Mechanics, plumbers and fitters often have to hold a sheet edge, a wire, a nut or a hose that lies behind a panel or inside a slot, with a wall close behind the hand. They also need that hand free once the work is gripped. We want budget locking pliers for this job. The user sets the gap, squeezes until the tool locks, works with both hands, and lets go with one finger.

The gap must be set by hand without tools, and must not creep under load. The pliers live in damp toolboxes and get oily, dropped and used bare-handed. They must bite on hard steel wire and nuts. They stand alone and need to fit no other equipment.

Depth is measured along the direction in which the jaws reach, and length square to it.

| Need | Target or limit |
|---|---|
| Yearly volume | 50,000 |
| Works cost | 6 euros at most |
| Length, at any locked setting | 225 mm at most |
| Depth, tips to back of tool, at any locked setting | 125 mm at most |
| Reach of the closed jaws past the handles | 40 mm at least |
| Closed jaws at their very tips | 12 mm high, 5 mm wide at most |
| Locked gap at the tips | adjustable from 0 to at least 60 mm |
| Clamping force at the tips | 900 N at least |
| Hand squeeze for that force | 250 N at most |
| Grip span when locked | 55 mm at most |
| Force to release | 80 N at most, one finger |
| Mass | 450 g at most |

# The design

**Getting round the corner**

The depth limit decides the shape. A hand needs about 100 mm of handle and the jaws must reach 40 mm past it, so a straight tool is already 140 mm deep before it has a head. Jaws set at 45 degrees don't save it: 100 mm of handles with a grip some 40 mm across still take up about 100 mm, and the reach brings that to 140 mm. I turn the jaws square to the handles, in the handles' own plane. From the moving jaw's pivot, A, the tips stand 85 mm forward and the handle's back 17 mm behind, which makes 102 mm when closed.

**Holding on without a hand**

The lock has to cover any gap from 0 to 60 mm. A ratchet is quick to set, but the tips move about 3 mm for each millimetre at the adjuster, so a 2 mm rack would give 6 mm steps at the tips. That is too coarse to control the grip on thin sheet. I choose an over-centre toggle with its far end on a screw. M8 x 1.25 moves the tips about 3.7 mm a turn, and its lead angle of 3.2 degrees, about half an oily thread's friction angle, keeps it from turning under thrust.

The moving handle is riveted to the jaw at B, 30 mm from A, and a link is riveted to that handle at C. The link's round heel, E, sits on the screw's tip. Squeezing straightens B-C-E and drives the jaw shut. When locked, C lies 1 mm past the line B-E, so the work's reaction holds the tool closed.

I work the loads at 1,000 N, 3 mm in from the tips, to keep something over the 900 N asked. The line B-E passes 26.9 mm from A, so the link carries 1,000 x 82 / 26.9 = 3,050 N. Of this, 2,810 N goes into the screw and 1,170 N sideways into the fixed handle. With A-B at 20 mm the link would carry about 4,500 N. With 40 mm the screw would need a third more travel and stand about 8 mm further out at the widest setting. At 30 mm, 23.75 mm of screw travel opens the tips to about 70 mm.

**Slim jaws that don't bend**

The tips must pass a small opening while the roots carry the load. Jaws blanked from 8 mm plate would need milling along their whole length to thin them. Drop forging gives the taper directly, and 50,000 a year carries the dies. Both jaws are 42CrMo4, about 8 mm thick at the root and 3.7 mm at the tip, with 5 degrees of draft from a parting in the middle plane. The teeth are broached afterwards, at 1.2 mm pitch near the tips and coarser behind.

The moving jaw is the slimmer. Sixteen millimetres behind the load its section is about 5.5 x 5.9 mm, and 16,000 N·mm on some 28 mm³ gives about 570 MPa. Hardened to 53 HRC, the steel has about three times that strength. But the teeth's sharp roots lie on the stretched side and can double or treble the stress. They need a radius, and the stress there must be worked out.

**Handles light enough and cheap enough**

A solid fixed handle of only 15 x 12.4 x 142 mm would weigh 207 g. A channel folded from 2 mm sheet weighs about 90 g. The solid one would take the tool past 500 g and would still need a slot milled for the link. So both handles are pressed from 16MnCr5 strip, which forms soft and is case hardened afterwards.

The fixed handle has to hold the screw. A separate nut costs a part and a weld, so the price aim decides against it. I close the channel's tail into an 11 mm tube, braze its seam and tap it, which gives 9.5 mm of thread at every setting. Along the grip the edges turn in and leave a 4.6 mm slot. The 4 mm link passes through, but the 8 mm pin across its heel is caught by 1.7 mm on each side.

This handle bends most at the widest setting, where the heel stands furthest back. About 45 mm below A the moment is 920 x 53.75 + 2,920 x 1.7 = 54,000 N·mm. On about 140 mm³ that is 390 MPa, and the direct pull brings it to about 430 MPa. The hardened sheet's core yields at about 600 MPa, so it takes this.

The fixed jaw has a 32 mm tang that fills the width between the handle's walls. A 6 mm dowel locates it, and braze fills a 0.05 mm gap on each side. I estimate 57 MPa of shear in the braze, still to be tested. The braze must melt above the hardening heat, because jaw and handle are hardened as one.

The moving handle is a narrower channel. It is 4.4 mm wide inside at the link and steps out to 8.4 mm to straddle the jaw. Rivets A and B have 4.9 mm shanks; at B the double shear is 3,050 / (2 x 18.9) = 81 MPa.

**Letting go with one finger**

Pulling the handles apart would release the toggle, but in a tight space it takes a second hand. I put a lever inside the moving handle, on a rivet at R. The link's edge rests on the lever's hump, which is therefore also the closing stop. It carries about 3,050 x 1 / 32 = 95 N. The finger works at 5.7 times the hump's arm, so 17 N balances this before friction. Letting C go 2 mm past centre would double that.

Link and lever are blanked from 4 mm C45 plate and hardened. An extension spring of 0.7 mm wire with 37 coils opens the jaws and keeps the heel on the screw. Its rate is 0.83 N/mm and it is stretched 18 mm with the jaws shut, where it pulls 15 N.

The screw is cold headed with a rolled thread and knurl, and the rivets are cold headed too. The dowel, the link's spring pin and the grooved pin that anchors the spring are bought. The pieces that I make are nickel plated.

**Putting it together**

Tang and dowel go into the fixed handle and are brazed; the unit is then tapped, hardened and plated. The spring post is driven in, the moving jaw is riveted at A, and the spring is hooked on. The link's heel, with its pin, enters ahead of the turned-in edges and slides back behind them. The lever is riveted into the moving handle, which then goes over jaw and link. Rivets B and C shut the link in. The screw goes in last.

**Check against the brief**

- Length: met. 180 mm closed, 203 mm with the screw at its widest setting.
- Depth: met when locked. 102 mm closed, and up to 111 mm at middle settings, where the moving jaw's tip swings furthest forward.
- Reach: met, 46 mm.
- Tips: met, about 10 x 3.7 mm.
- Gap: met, 0 to about 70 mm.
- Clamping force and squeeze: to be tested. I estimate 150 to 180 N of hand force for 1,000 N.
- Grip span: met, 46 mm at most along the grips.
- Release: to be tested. I estimate 30 N with friction.
- Mass: met, about 390 g.
- Cost: not costed; the pieces and assembly must be priced before release. Pressed handles, the tapped tail and bare steel grips serve it.
- Volume: the presses, dies and heading tools suit 50,000 a year.
- Bite: met on nuts, all below 40 HRC. Hard wire can match the teeth's 53 HRC and must be tried.
- Drops and bare hands: not shown. The hard tips need a drop test, the moving handle's cut edges a radius.

These weak spots stay open. Fully open, the grips spread to more than 100 mm at the tail, and the moving handle with its lever swings up to about 30 mm past the fixed jaw's tip. Against an unbroken wall the tool can't be opened fully. I accept this, as an earlier stop would only make the jaws open less everywhere. At the widest setting the jaws open only about 6 degrees, or 10 mm, beyond the locked gap. Their stop faces are left as forged, and at the worst tolerance almost none of that remains. The jaw's heel must be cut back. The screw has no end stop and can be wound right out; its tip must be staked after assembly. The release lever has no spring and hangs loose when the tool is open; it needs a light one. The link's pin is only oiled, so in damp it relies on that oil; a stainless one must replace it.

design.py (build123d, millimetres) builds the pieces and their assembly, and ends with product, the parts list, where each made piece names the folder of its shop programs. Its other words: bodies: what moves as one, the first standing still; joins: how the copies of a body hold; joints: a tree, each at 0 in the pose drawn; after: joints that move first; holds_by: the pair that keeps a setting, or hand, or load; stops: copies that meet at the end of a range; loops: pins that close a linkage; couples: gears, screws, belts and cables; springs: their two ends; order: each copy with the way it comes from, and how far; show: about six seconds of the product at work; stands: false if it is held, hung or bolted down; set: formed after fitting; yearly: how many are made in a year; spec: the ratings, loads, sizes and flows of such a product; turn: leaves its place by turning.

FILE: design.py
"""Bent long-nose locking pliers, 180 mm, locked with the tips just apart."""
from math import sqrt

from build123d import *


# Flat pieces are drawn in side view (XY, thickness along Z), each about its own pivot.
# An outline is a list of corners (x, y, radius).

ORIGIN = Vector(0, 0)

# Linkage, from the jaw's pivot
A_HEIGHT = 132.5  # above the lever's tail
A = ORIGIN  # moving jaw in fixed handle
B = Vector(-30, 2)  # moving handle on moving jaw
C = Vector(-17.5, -25.5)  # link in moving handle, 1 mm past the line B-E
R = Vector(-19.5, -45)  # release lever in moving handle
E = Vector(2, -75)  # link's heel, on the screw's axis
JAW_PIN, JAW_PIN_D, JAW_PIN_L = Vector(8.5, 13.5), 6, 12  # dowel ISO 2338
LINK_PIN = E - (1, 0)  # its ends run behind the fixed handle's turned-in edges
LINK_PIN_D, LINK_PIN_L, LINK_PIN_WALL, LINK_PIN_SLOT = 4, 8, 0.8, 0.5  # spring pin ISO 8752 as fitted (4.4 to 4.6 when free)
OPEN = -58  # the toggle's fold when wide open; even with the jaws held shut, the link's pin is still behind those edges
LIFT, TRIPPED = 23, -10.4  # the release lever's full lift, and the fold that it gives the toggle

# Thicknesses
SHEET, PLATE, MOVING_JAW_T, TIP_T, LUG_T = 2, 4, 8, 3.5, 2.5
BRAZE_GAP, SIDE_PLAY = 0.05, 0.4
WIDE = MOVING_JAW_T + SIDE_PLAY + 2 * SHEET  # fixed handle, fork and grip
NARROW = PLATE + SIDE_PLAY + 2 * SHEET  # moving handle at link and lever
JAW_T = WIDE - 2 * SHEET - 2 * BRAZE_GAP
BACK_R = 4  # outside both channels; where they are wide, the floor's flat is wider than link and lever

# Rivets: hole, head diameter, head height, grip
JAW_RIVET, LINK_RIVET, LEVER_RIVET = (5, 8, 2.5, WIDE), (5, 7, 2.2, NARROW), (3, 4.5, 1.5, NARROW)
RIVET_PLAY = 0.1

# Jaws, from A; the fixed jaw's tang and the moving jaw's heel, inside the handles
DRAFT, JAW_EDGE_R, FACE_STOCK = 5, 1, 0.4
TIP_X, CROWN_X = -85, -11
TANG_BACK = [(14.7, 22.3, 0), (14.55, 8, 78), (12, -10, 1.5)]  # seats on the channel's floor
TANG_BEVEL = 1.8  # clears the channel's bends
FIXED_JAW = [(TIP_X, 40.9, 1.5), (TIP_X, 46.5, 1.5), (-55, 48, 400), (7.5, 43.5, 24), (17, 26.5, 8), (17, 22.3, 1.5), *TANG_BACK,
             (7.4, -10, 1.5), (7.4, 3.5, 10), (-5, 18.5, 10), (-12.5, 24.5, 10), (-18, 32, 1.5), (-62, 39.4, 300)]
JAW_HEEL = [(-4, -14, 2.5), (-9, -3.6, 5)]  # opening stop on the tang; both are left as forged, so it stands well clear at the widest setting
MOVING_JAW = [(TIP_X, 41.2, 1.5), (-52, 38, 60), (-32.5, 28.5, 5), (-30, 23.7, 1.5), (-24, 24, 20), (-13, 20.5, 6),
              (7.5, 0.8, 6), *JAW_HEEL, (-16.5, 2.6, 3), (-28, -4.5, 6), (-37, -4.5, 6.5),
              (-37.5, 15, 18), (-48.5, 27, 25), (-66, 32.8, 80), (TIP_X, 36.4, 1.5)]
LUG = [(-25, 0, 0), (-16.5, -7, 4), (-8, 0, 0), (-16.5, 5, 0)]
EYE, EYE_D = Vector(-17, -2), 3.2
# Rows of teeth: three points of the crest line, number of teeth, depth
FIXED_TEETH = [([(-86, 41.3), (-70, 40.4), (-55, 38.7)], 26, 0.5), ([(-55, 38.7), (-36, 35.7), (-17.5, 32.4)], 24, 0.6)]
MOVING_TEETH = [([(-86, 40.7), (-68, 39.1), (-51, 36.5)], 29, 0.5), ([(-51, 36.5), (-41, 32.7), (-32, 27.3)], 10, 0.9),
                ([(-30, 23.2), (-22, 22.8), (-14, 20.7)], 7, 0.9)]

# Fixed handle, from A: the channel's outer form, and the outline that its walls are trimmed to
BACK_X, FRONT_X = E.X + 7.2, E.X - 7.8
LIPS_Y, NECK_Y, TUBE_Y, TAIL_Y = -63, -101, -110, -119.5
NECK_TOP_D = 18  # the tail is closed to a tube, and its seam is brazed shut
TUBE_D = 11
CORE_D = 6.7  # the tube's bore before it is drilled and tapped M8
FIXED_BACK = [(17, 40, 0), (16.6, 8, 80), (BACK_X, -44, 120), (BACK_X, -130, 0)]
FIXED_LIPS = [(FRONT_X, -130, 0), (FRONT_X, LIPS_Y, 15), (-25, -14, 15), (-25, 40, 0)]
FIXED_WALL = [(20, 22.3, 0), (5, 22.3, 30), (-13.7, 14, 13), (-3.6, -46, 90), (-3.6, -60, 10), (-6, -68, 0),
              (-6, TAIL_Y, 0), (20, TAIL_Y, 0)]
SLOT_W, SLOT_END_R = PLATE + 0.6, 0.4  # between the turned-in edges

# Moving handle, from B
MOVING_FORM = [(-15.4, 20, 0), (-0.3, -43, 70), (-3.5, -125, 0), (35, -125, 0), (35, 20, 0)]
MOVING_WALL = [(-12, -11.5, 0), (-6.5, -7.5, 1), (-7, 7, 6.5), (4.7, 7, 6.5), (18.7, -29.5, 30), (11.3, -62, 100),
               (3.5, -111, 8), (-12, -113.5, 0)]
# Half widths along the handle: fork, waist and grip; the step lies clear of the jaw's whole swing
MOVING_PLAN = [(WIDE / 2, 30, 0), (WIDE / 2, -8.5, 5), (NARROW / 2, -11.5, 3), (NARROW / 2, -55, 40), (WIDE / 2, -75, 40), (WIDE / 2, -135, 0)]
EARS_Y = -6.8  # from here up the fork's ears are flat to their edges; at wide settings the opening ends with their roots on the jaw

# Link, from C. Locked, its edge lies on the release lever's hump, and the lever's back on the moving handle's floor
LINK_HEAD_R, HEEL_R = 4.5, 5
LINK_NOSE, NOSE_R = Vector(-2.5, 14.5), 2  # opening stop on the handle's floor

# Release lever, from R; its nose, which lands on the handle's floor at full lift
LEVER = [(-6.2, 11.5, 1.5), (-1.5, 11.5, 2), (9.4, -12.25, 2), (1, -27, 45), (-4.3, -61, 200), (-7, -88, 3.2),
         (-12.4, -87.5, 2), (-11, -52.4, 100), (-6.5, -25, 100)]
TAIL_START, TAIL_SLANT, TAIL_EDGE_R = Vector(0, -30), 45, 1.5  # from here on its edges are coined round

# Both noses are coined to a narrow land, which beds in the round floor of the handle's waist
NOSE_LAND, NOSE_BEVEL = 1.6, 2
LINK_FLOOR, LEVER_FLOOR = 193.5, 189  # which way the floor lies where each lands

# Adjusting screw, M8 x 1.25
THREAD_D, PITCH, NECK_D, NECK_L = 8, 1.25, 7.2, 2
KNOB_D, KNOB_H = 16.5, 5.5
KNURLS, KNURL_DEPTH, KNURL_ANGLE = 32, 0.35, 30  # rolled diamond knurl
SHANK_L = 46
SCREW_CHAMFER, NECK_R = 0.5, 0.4

POST_D, POST_L, POST_HEAD_D, POST_HEAD_H = 1.6, 5, 2.8, 1  # grooved pin ISO 8746, its tip flush with the back
POST = Vector(BACK_X - POST_L, -49.5)  # under its head

# Extension spring, hook to hook
WIRE, SPRING_D, COILS = 0.7, 5, 37
HOOK_R = (SPRING_D - WIRE) / 2
HOOK_STAND = HOOK_R - sqrt((HOOK_R - WIRE / 2) ** 2 - (LUG_T / 2) ** 2)  # from the eye's rim to the middle of the hook's wire
POST_HOOK = POST + (0.8 * WIRE, -(POST_D + WIRE) / 2)
PULL = (EYE - POST_HOOK).normalized()
EYE_HOOK = EYE - PULL * (EYE_D / 2 - HOOK_STAND)
FITTED_L = round((EYE_HOOK - POST_HOOK).length, 1)
FREE_L = round(COILS * WIRE + 4 * HOOK_R, 1)  # close wound


def outline(corners):
    with BuildSketch(mode=Mode.PRIVATE) as sketch:
        with BuildLine():
            FilletPolyline([c[:2] for c in corners], radius=[c[2] for c in corners], close=True)
        make_face()
    return sketch.face()


def slab(corners, thickness=40):
    return extrude(outline(corners), thickness / 2, both=True, mode=Mode.PRIVATE)


def through(holes):
    for centre, d in holes:
        with Locations(centre):
            Hole(d / 2)


def broach_section(rows, away):
    """What the broach takes: all beyond the teeth, upward (away = 1) or downward (-1)."""
    points = []
    for crest, count, depth in rows:
        arc = Edge.make_three_point_arc(*crest)
        for i in range(2 * count + 1):
            at = i / (2 * count)
            point = arc @ at - (arc % at).rotate(Axis.Z, 90) * away * depth * (i % 2)
            if not points or (point - points[-1]).length > 0.01:
                points.append(point)
    back = away * (max(away * p.Y for p in points) + 3)
    return [(p.X, p.Y) for p in points] + [(points[-1].X, back), (points[0].X, back)]


def jaw_forging(corners, thickness, lug=None, tang_back=None):
    """Drafted from the parting in its middle plane; the faces are crowned, so that it thins toward the tip."""
    crown = Vector(CROWN_X, thickness / 2 + FACE_STOCK)
    with BuildPart(mode=Mode.PRIVATE) as forging:
        extrude(outline(corners), crown.Y + 0.2)
        draft(forging.faces().filter_by(Plane.XY, reverse=True), Plane.XY, DRAFT)
        with BuildSketch(Plane.XZ):
            with BuildLine():
                face = ThreePointArc((TIP_X - 1, TIP_T / 2), crown, (2 * CROWN_X - TIP_X + 1, TIP_T / 2))
                Polyline(face @ 0, face @ 0 - (0, TIP_T), face @ 1 - (0, TIP_T), face @ 1)
            make_face()
        extrude(amount=60, both=True, mode=Mode.INTERSECT)
        fillet(forging.faces().sort_by(Axis.Z)[-1].edges(), JAW_EDGE_R)
        if lug:
            extrude(outline(lug), LUG_T / 2, taper=DRAFT)
        if tang_back:
            with BuildSketch(Plane.XY.offset(thickness / 2 - TANG_BEVEL)):
                Polygon([c[:2] for c in tang_back] + [(25, tang_back[-1][1]), (25, tang_back[0][1])], align=None)
            extrude(amount=2 * TANG_BEVEL, taper=-45, mode=Mode.SUBTRACT)
        mirror(about=Plane.XY)
    return forging.part


def jaw(forging, thickness, teeth, holes):
    with BuildPart(mode=Mode.PRIVATE) as piece:
        add(forging)
        Box(300, 300, thickness, mode=Mode.INTERSECT)
        with BuildSketch():
            Polygon(teeth, align=None)
        extrude(amount=JAW_T, both=True, mode=Mode.SUBTRACT)
        through(holes)
    return piece.part


FIXED_JAW_HOLES = [(JAW_PIN, JAW_PIN_D + 2 * BRAZE_GAP)]
MOVING_JAW_HOLES = [(A, JAW_RIVET[0]), (B, JAW_RIVET[0]), (EYE, EYE_D)]
FIXED_HANDLE_HOLES = [(A, JAW_RIVET[0]), *FIXED_JAW_HOLES]
MOVING_HANDLE_HOLES = [(ORIGIN, JAW_RIVET[0]), (C - B, LINK_RIVET[0]), (R - B, LEVER_RIVET[0])]
LINK_HOLES = [(ORIGIN, LINK_RIVET[0]), (LINK_PIN - C, LINK_PIN_D)]
LEVER_HOLES = [(ORIGIN, LEVER_RIVET[0])]


def make_fixed_jaw():
    return jaw(jaw_forging(FIXED_JAW, JAW_T, tang_back=TANG_BACK), JAW_T, broach_section(FIXED_TEETH, -1), FIXED_JAW_HOLES)


def make_moving_jaw():
    return jaw(jaw_forging(MOVING_JAW, MOVING_JAW_T, LUG), MOVING_JAW_T, broach_section(MOVING_TEETH, 1), MOVING_JAW_HOLES)


def fixed_form(inset, closed=True):
    """The fixed handle's outside (inset = 0) or its room (inset = SHEET); as pressed, before it is closed, it is a plain U."""
    tube, grip = (CORE_D if inset else TUBE_D) / 2, NECK_TOP_D / 2 - inset
    with BuildPart(mode=Mode.PRIVATE) as form:
        with BuildSketch(Plane.ZY.offset(-E.X)) as neck:
            add(outline([(0, -140, 0), (tube, -140, 0), (tube, TUBE_Y, 3 + inset), (grip, NECK_Y, 0), (40, NECK_Y, 0), (40, 50, 0), (0, 50, 0)]))
        revolve(axis=Axis(E, (0, 1, 0)))
        if not closed:
            extrude([neck.sketch.face(), neck.sketch.face().mirror()], 50, dir=(-1, 0, 0))
        with BuildPart(mode=Mode.INTERSECT) as channel:
            with BuildSketch():
                add(outline(FIXED_BACK + (FIXED_LIPS if closed else [(-40, -130, 0), (-40, 40, 0)])))
                if inset:
                    offset(amount=-inset, kind=Kind.INTERSECTION)
            extrude(amount=WIDE / 2 - inset, both=True)
            fillet(channel.faces().filter_by(Plane.XY).edges().filter_by_position(Axis.Y, -125, 35), BACK_R - inset)
    return form.part


def link_slot():
    """The slot between the turned-in edges, which runs out into the tube's seam."""
    half = [(SLOT_W / 2, 0, 0), (SLOT_W / 2, NECK_Y, 10), (SLOT_END_R, TUBE_Y, SLOT_END_R)]
    with BuildPart(mode=Mode.PRIVATE) as slot:
        with BuildSketch(Plane.ZY.offset(-E.X)):
            add(outline(half + [(-z, y, r) for z, y, r in reversed(half)]))
        extrude(amount=30, dir=(-1, 0, 0))
    return slot.part


def make_fixed_handle():
    with BuildPart() as handle:
        add(fixed_form(0))
        add(fixed_form(SHEET), mode=Mode.SUBTRACT)
        add(slab(FIXED_WALL), mode=Mode.INTERSECT)
        add(link_slot(), mode=Mode.SUBTRACT)
        with Locations(Plane.XZ.offset(-TAIL_Y).shift_origin((E.X, TAIL_Y, 0))):
            Hole(THREAD_D / 2, NECK_Y - TAIL_Y)
        with Locations(Plane(POST, z_dir=(-1, 0, 0))):
            Hole(POST_D / 2, POST_L + 1)
        through(FIXED_HANDLE_HOLES)
    return handle.part


def moving_form(inset):
    """The moving handle's outside (inset = 0) or its room (inset = SHEET)."""
    with BuildPart(mode=Mode.PRIVATE) as form:
        views = ((Plane.XY, MOVING_FORM, Mode.ADD), (Plane.ZY, MOVING_PLAN + [(-z, y, r) for z, y, r in reversed(MOVING_PLAN)], Mode.INTERSECT))
        for plane, corners, mode in views:
            with BuildSketch(plane):
                add(outline(corners))
                if inset:
                    offset(amount=-inset, kind=Kind.INTERSECTION)
            extrude(amount=40, both=True, mode=mode)
        back = form.edges().filter_by(lambda e: e.bounding_box().max.X < 5 and e.bounding_box().size.Y > 0.6 and abs(e.center().Z) > 1)
        fillet(back, BACK_R - inset)
        with Locations((0, EARS_Y)):
            Box(40, 20, WIDE - 2 * inset, align=(Align.CENTER, Align.MIN, Align.CENTER))
    return form.part


def make_moving_handle():
    with BuildPart() as handle:
        add(moving_form(0))
        add(moving_form(SHEET), mode=Mode.SUBTRACT)
        add(slab(MOVING_WALL), mode=Mode.INTERSECT)
        through(MOVING_HANDLE_HOLES)
    return handle.part


def nose_bevels(face, angle):
    """What coining takes off both edges of the nose that reaches furthest toward this angle."""
    tip = face.rotate(Axis.Z, -angle).bounding_box().max.X
    with BuildPart(mode=Mode.PRIVATE) as bevels:
        with BuildSketch(Plane.XZ.rotated((0, 0, angle))):
            Polygon((tip, NOSE_LAND / 2), (tip + 1, NOSE_LAND / 2), (tip + 1, PLATE / 2), (tip - NOSE_BEVEL, PLATE / 2), align=None)
        extrude(amount=30, both=True)
        mirror(about=Plane.XY)
    return bevels.part


def make_link():
    with BuildPart() as link:
        with BuildSketch() as sketch:
            for centre, radius in ((LINK_NOSE, NOSE_R), (ORIGIN, LINK_HEAD_R), (E - C, HEEL_R)):
                with Locations(centre):
                    Circle(radius)
            make_hull()
        extrude(amount=PLATE / 2, both=True)
        add(nose_bevels(sketch.face(), LINK_FLOOR + OPEN), mode=Mode.SUBTRACT)
        through(LINK_HOLES)
    return link.part


def make_release_lever():
    with BuildPart() as lever:
        add(slab(LEVER, PLATE))
        head = split(lever.part, Plane(TAIL_START, z_dir=Vector(0, 1).rotate(Axis.Z, TAIL_SLANT)), mode=Mode.PRIVATE)
        fillet(lever.faces().filter_by(Plane.XY).edges(), TAIL_EDGE_R)
        add(head)
        add(nose_bevels(outline(LEVER), LEVER_FLOOR - LIFT), mode=Mode.SUBTRACT)
        through(LEVER_HOLES)
    return lever.part


def make_screw():
    with BuildPart() as screw:
        Cylinder(KNOB_D / 2, KNOB_H, align=(Align.CENTER, Align.CENTER, Align.MAX))
        Cylinder(NECK_D / 2, NECK_L, align=(Align.CENTER, Align.CENTER, Align.MIN))
        fillet(screw.edges().filter_by(GeomType.CIRCLE).group_by(SortBy.RADIUS)[0].sort_by(Axis.Z)[0], NECK_R)
        with Locations((0, 0, NECK_L)):
            Cylinder(THREAD_D / 2, SHANK_L - NECK_L, align=(Align.CENTER, Align.CENTER, Align.MIN))
        rims = screw.edges().filter_by(GeomType.CIRCLE)
        chamfer(rims.group_by(SortBy.RADIUS)[-1] + rims.group_by(Axis.Z)[-1], SCREW_CHAMFER)
        for slant in (KNURL_ANGLE, -KNURL_ANGLE):
            with Locations((0, 0, -KNOB_H / 2)), PolarLocations(KNOB_D / 2 - KNURL_DEPTH, KNURLS):
                Box(1, 1, 2 * KNOB_H, rotation=(slant, 0, -45), align=(Align.MIN, Align.MIN, Align.CENTER), mode=Mode.SUBTRACT)
    return screw.part


def make_rivet(hole, head_d, head_h, grip):
    with BuildPart() as rivet:
        with BuildSketch(Plane.XZ):
            with BuildLine():
                Polyline((head_d / 2, grip / 2), ((hole - RIVET_PLAY) / 2, grip / 2), ((hole - RIVET_PLAY) / 2, 0))
                TangentArc((0, grip / 2 + head_h), (head_d / 2, grip / 2), tangent=(1, 0))
                mirror(about=Plane.XZ)
                Line((0, grip / 2 + head_h), (0, -grip / 2 - head_h))
            make_face()
        revolve()
    return rivet.part


def make_spring():
    with BuildPart() as spring:
        Cylinder(SPRING_D / 2, FITTED_L, align=(Align.CENTER, Align.CENTER, Align.MIN))
        Hole(SPRING_D / 2 - WIRE)
    return spring.part


def make_jaw_pin():
    with BuildPart() as pin:
        Cylinder(JAW_PIN_D / 2, JAW_PIN_L, align=(Align.CENTER, Align.CENTER, Align.MIN))
        chamfer(pin.edges().filter_by(GeomType.CIRCLE), JAW_PIN_D / 10)
    return pin.part


def make_link_pin():
    with BuildPart() as pin:
        Cylinder(LINK_PIN_D / 2, LINK_PIN_L)
        chamfer(pin.edges().filter_by(GeomType.CIRCLE), LINK_PIN_WALL / 2)
        Hole(LINK_PIN_D / 2 - LINK_PIN_WALL)
        Box(LINK_PIN_SLOT, LINK_PIN_D, LINK_PIN_L, align=(Align.CENTER, Align.MIN, Align.CENTER), mode=Mode.SUBTRACT)
    return pin.part


def make_spring_post():
    with BuildPart() as post:
        with BuildSketch(Plane.XZ):
            with BuildLine():
                TangentArc((0, POST_HEAD_H), (POST_HEAD_D / 2, 0), tangent=(1, 0))
                Polyline((POST_HEAD_D / 2, 0), (POST_D / 2, 0), (POST_D / 2, -POST_L), (0, -POST_L), (0, POST_HEAD_H))
            make_face()
        revolve()
    return post.part


def place(point, z=0):
    """From the side view to the product's frame: the screw's axis is upright at x = 0."""
    return Plane.XZ.location * Pos(point.X - E.X, point.Y + A_HEIGHT, z)


def at(point):
    return list(place(point).position)


SCREW_SEAT = E - (0, HEEL_R + SHANK_L)

if __name__ == "__main__":
    jaw_rivet = make_rivet(*JAW_RIVET)
    assembly = Compound(children=[
        place(A) * make_fixed_handle(),  # Fixed handle-1
        place(A) * make_fixed_jaw(),  # Fixed jaw-1
        place(JAW_PIN, -JAW_PIN_L / 2) * make_jaw_pin(),  # Jaw pin-1
        place(A) * make_moving_jaw(),  # Moving jaw-1
        place(B) * make_moving_handle(),  # Moving handle-1
        place(C) * make_link(),  # Toggle link-1
        place(LINK_PIN) * make_link_pin(),  # Link pin-1
        place(R) * make_release_lever(),  # Release lever-1
        *[place(pivot) * jaw_rivet for pivot in (A, B)],  # Jaw rivet
        place(C) * make_rivet(*LINK_RIVET),  # Link rivet-1
        place(R) * make_rivet(*LEVER_RIVET),  # Lever rivet-1
        Pos(at(SCREW_SEAT)) * make_screw(),  # Adjusting screw-1
        place(POST) * Rot(0, -90, 0) * make_spring_post(),  # Spring post-1
        place(POST_HOOK) * Plane(ORIGIN, x_dir=(0, 0, 1), z_dir=PULL).location * make_spring(),  # Spring-1
    ])

ACROSS, UP, FRONT, LEAD = [0, -1, 0], [0, 0, 1], [-1, 0, 0], PITCH / 360
WIDEST, SHUT = -19 * 360, 60  # turn of the screw for 71 mm between the tips, and for none
CLAMP_N = 1000  # at the tips, for about 170 N of hand force
product = {
    "name": "Bent long-nose locking pliers, 180 mm",
    "yearly": 50000,
    "stands": False,
    "pieces": {
        "Fixed handle": {"folder": "fixed_handle", "material": "case-hardening steel 16MnCr5", "finish": "nickel",
                         "threads": [{"male": False, "d": THREAD_D, "pitch": PITCH, "from": [E.X, TAIL_Y, 0], "to": [E.X, TUBE_Y, 0]}]},
        "Fixed jaw": {"folder": "fixed_jaw", "material": "alloy steel 42CrMo4", "finish": "nickel"},
        "Moving jaw": {"folder": "moving_jaw", "material": "alloy steel 42CrMo4", "finish": "nickel"},
        "Moving handle": {"folder": "moving_handle", "material": "case-hardening steel 16MnCr5", "finish": "nickel"},
        "Toggle link": {"folder": "link", "material": "steel C45", "finish": "nickel"},
        "Release lever": {"folder": "release_lever", "material": "steel C45", "finish": "nickel"},
        "Adjusting screw": {"folder": "screw", "material": "bolt steel 23MnB4", "finish": "nickel",
                            "threads": [{"male": True, "d": THREAD_D, "pitch": PITCH, "from": [0, 0, NECK_L], "to": [0, 0, SHANK_L]}]},
        "Spring": {"folder": "spring", "material": "spring steel", "finish": "nickel"},
        "Jaw rivet": {"folder": "jaw_rivet", "material": "bolt steel 23MnB4", "finish": "nickel", "set": True},
        "Link rivet": {"folder": "link_rivet", "material": "bolt steel 23MnB4", "finish": "nickel", "set": True},
        "Lever rivet": {"folder": "lever_rivet", "material": "bolt steel 23MnB4", "finish": "nickel", "set": True},
        "Jaw pin": {"bought": "ISO2338 6x12", "finish": "nickel"},
        "Link pin": {"bought": "slotted spring pin ISO 8752 4 x 8", "material": "spring steel", "finish": "oiled spring steel", "grams": 0.5},
        "Spring post": {"bought": "grooved pin 1.6 x 5, round head, steel, ISO 8746", "material": "mild steel", "finish": "zinc steel", "grams": 0.1},
    },
    "bodies": {
        "frame": ["Fixed handle-1", "Fixed jaw-1", "Jaw pin-1", "Jaw rivet-1", "Spring post-1"],
        "jaw": ["Moving jaw-1"],
        "handle": ["Moving handle-1", "Jaw rivet-2", "Link rivet-1", "Lever rivet-1"],
        "link": ["Toggle link-1", "Link pin-1"],
        "lever": ["Release lever-1"],
        "screw": ["Adjusting screw-1"],
    },
    "joins": [
        ["Fixed jaw-1", "Fixed handle-1", "braze"], ["Jaw pin-1", "Fixed jaw-1", "braze"],
        ["Link pin-1", "Toggle link-1", "press"], ["Spring post-1", "Fixed handle-1", "press"], ["Jaw rivet-1", "Fixed handle-1", "stake"],
        *[[rivet, "Moving handle-1", "stake"] for rivet in ("Jaw rivet-2", "Link rivet-1", "Lever rivet-1")],
    ],

    "joints": [
        # Past SHUT, one more turn strains the jaws for the grip on thin work. At WIDEST the jaw's heel nears the tang;
        # the screw has no stop there, and can leave the link behind and wind right out
        {"name": "adjust", "type": "screw", "on": "frame", "moves": "screw", "at": at(E), "axis": UP, "pitch": PITCH, "range": [WIDEST, SHUT]},
        {"name": "heel", "type": "turn-slide", "on": "frame", "moves": "link", "at": at(E), "axis": UP, "about": ACROSS,
         "range": {"slide": [WIDEST * LEAD, SHUT * LEAD], "turn": [-6, 24]}},
        {"name": "toggle", "type": "hinge", "on": "link", "moves": "handle", "at": at(C), "axis": ACROSS, "range": [OPEN, 0]},
        {"name": "jaw", "type": "hinge", "on": "frame", "moves": "jaw", "at": at(A), "axis": ACROSS},
        # The lever's hump pushes the link and so folds the toggle; "after" gives the fold at full lift
        {"name": "release", "type": "hinge", "on": "handle", "moves": "lever", "at": at(R), "axis": ACROSS, "range": [0, LIFT],
         "after": {"toggle": TRIPPED}, "holds_by": "hand"},
    ],
    "loops": [{"between": ["handle", "jaw"], "at": at(B), "axis": ACROSS}],
    # No teeth: the screw's tip pushes the link's heel, and the spring keeps the heel on it
    "couples": [{"follows": "heel.slide", "drive": "adjust", "ratio": LEAD, "between": ["Toggle link-1", "Adjusting screw-1"]}],
    "stops": [
        {"joint": "toggle", "at": 0, "between": ["Toggle link-1", "Release lever-1"]},
        {"joint": "toggle", "at": OPEN, "between": ["Toggle link-1", "Moving handle-1"]},
        {"joint": "adjust", "at": SHUT, "between": ["Moving jaw-1", "Fixed jaw-1"]},
        *[{"joint": "release", "at": end, "between": ["Release lever-1", "Moving handle-1"]} for end in (0, LIFT)],
    ],
    "springs": [{"copy": "Spring-1", "from": ["frame", at(POST_HOOK)], "to": ["jaw", at(EYE_HOOK)]}],
    "order": [
        {"put": ["Fixed handle-1"]},
        {"put": ["Fixed jaw-1"], "from": UP, "travel": 40},
        {"put": ["Jaw pin-1"], "from": ACROSS, "travel": 15},
        # These three are now brazed, tapped, hardened and plated as one
        {"put": ["Spring post-1"], "from": FRONT, "travel": 20},
        {"put": ["Moving jaw-1"], "from": FRONT, "travel": 110},
        {"put": ["Jaw rivet-1"], "from": ACROSS, "travel": 20},
        {"put": ["Spring-1"], "from": FRONT, "travel": 30},
        {"group": "link", "steps": [{"put": ["Toggle link-1"]}, {"put": ["Link pin-1"], "from": ACROSS, "travel": 10}]},
        # The link's heel enters ahead of the turned-in edges and slides back behind them; rivet C then shuts it in
        {"put": ["@link"], "turn": {"at": at(E), "axis": ACROSS, "angle": 30}, "path": [[0, 0, 17.5], [-40, 0, 0]]},
        {"group": "handle", "steps": [
            {"put": ["Release lever-1"]},
            {"put": ["Moving handle-1"], "from": FRONT, "travel": 30},
            {"put": ["Lever rivet-1"], "from": ACROSS, "travel": 20}]},
        {"put": ["@handle"], "from": FRONT, "travel": 40},
        {"put": ["Jaw rivet-2", "Link rivet-1"], "from": ACROSS, "travel": 20},
        {"put": ["Adjusting screw-1"], "from": [0, 0, -1], "travel": 45},
    ],
    "show": [
        {"move": {"release": LIFT / 2, "toggle": TRIPPED / 2}, "seconds": 0.8},  # past dead centre, the spring takes over
        {"move": {"release": LIFT, "toggle": OPEN}, "seconds": 0.8},
        {"move": {"release": 0, "toggle": 0}, "seconds": 1.4},
        {"move": {"adjust": WIDEST}, "seconds": 1.6},
        {"move": {"adjust": 0}, "seconds": 1.4},
    ],
    "spec": {
        "size": [102, None, 180], "grams": 390,
        "loads": [{"on": "Fixed jaw-1", "newtons": CLAMP_N, "way": UP, "at": at(Vector(TIP_X + 3, 42))},
                  {"on": "Moving jaw-1", "newtons": CLAMP_N, "way": [0, 0, -1], "at": at(Vector(TIP_X + 3, 40))},
                  {"joint": "release", "newtons": 80}],
        # The jaw swings freely, and its force builds up to the rating over the toggle's last 20 degrees only
        "work": [{"drive": "toggle", "by": "hand", "out": "jaw", "travel": 17.5, "newtons": CLAMP_N * -TIP_X}],
    },
}
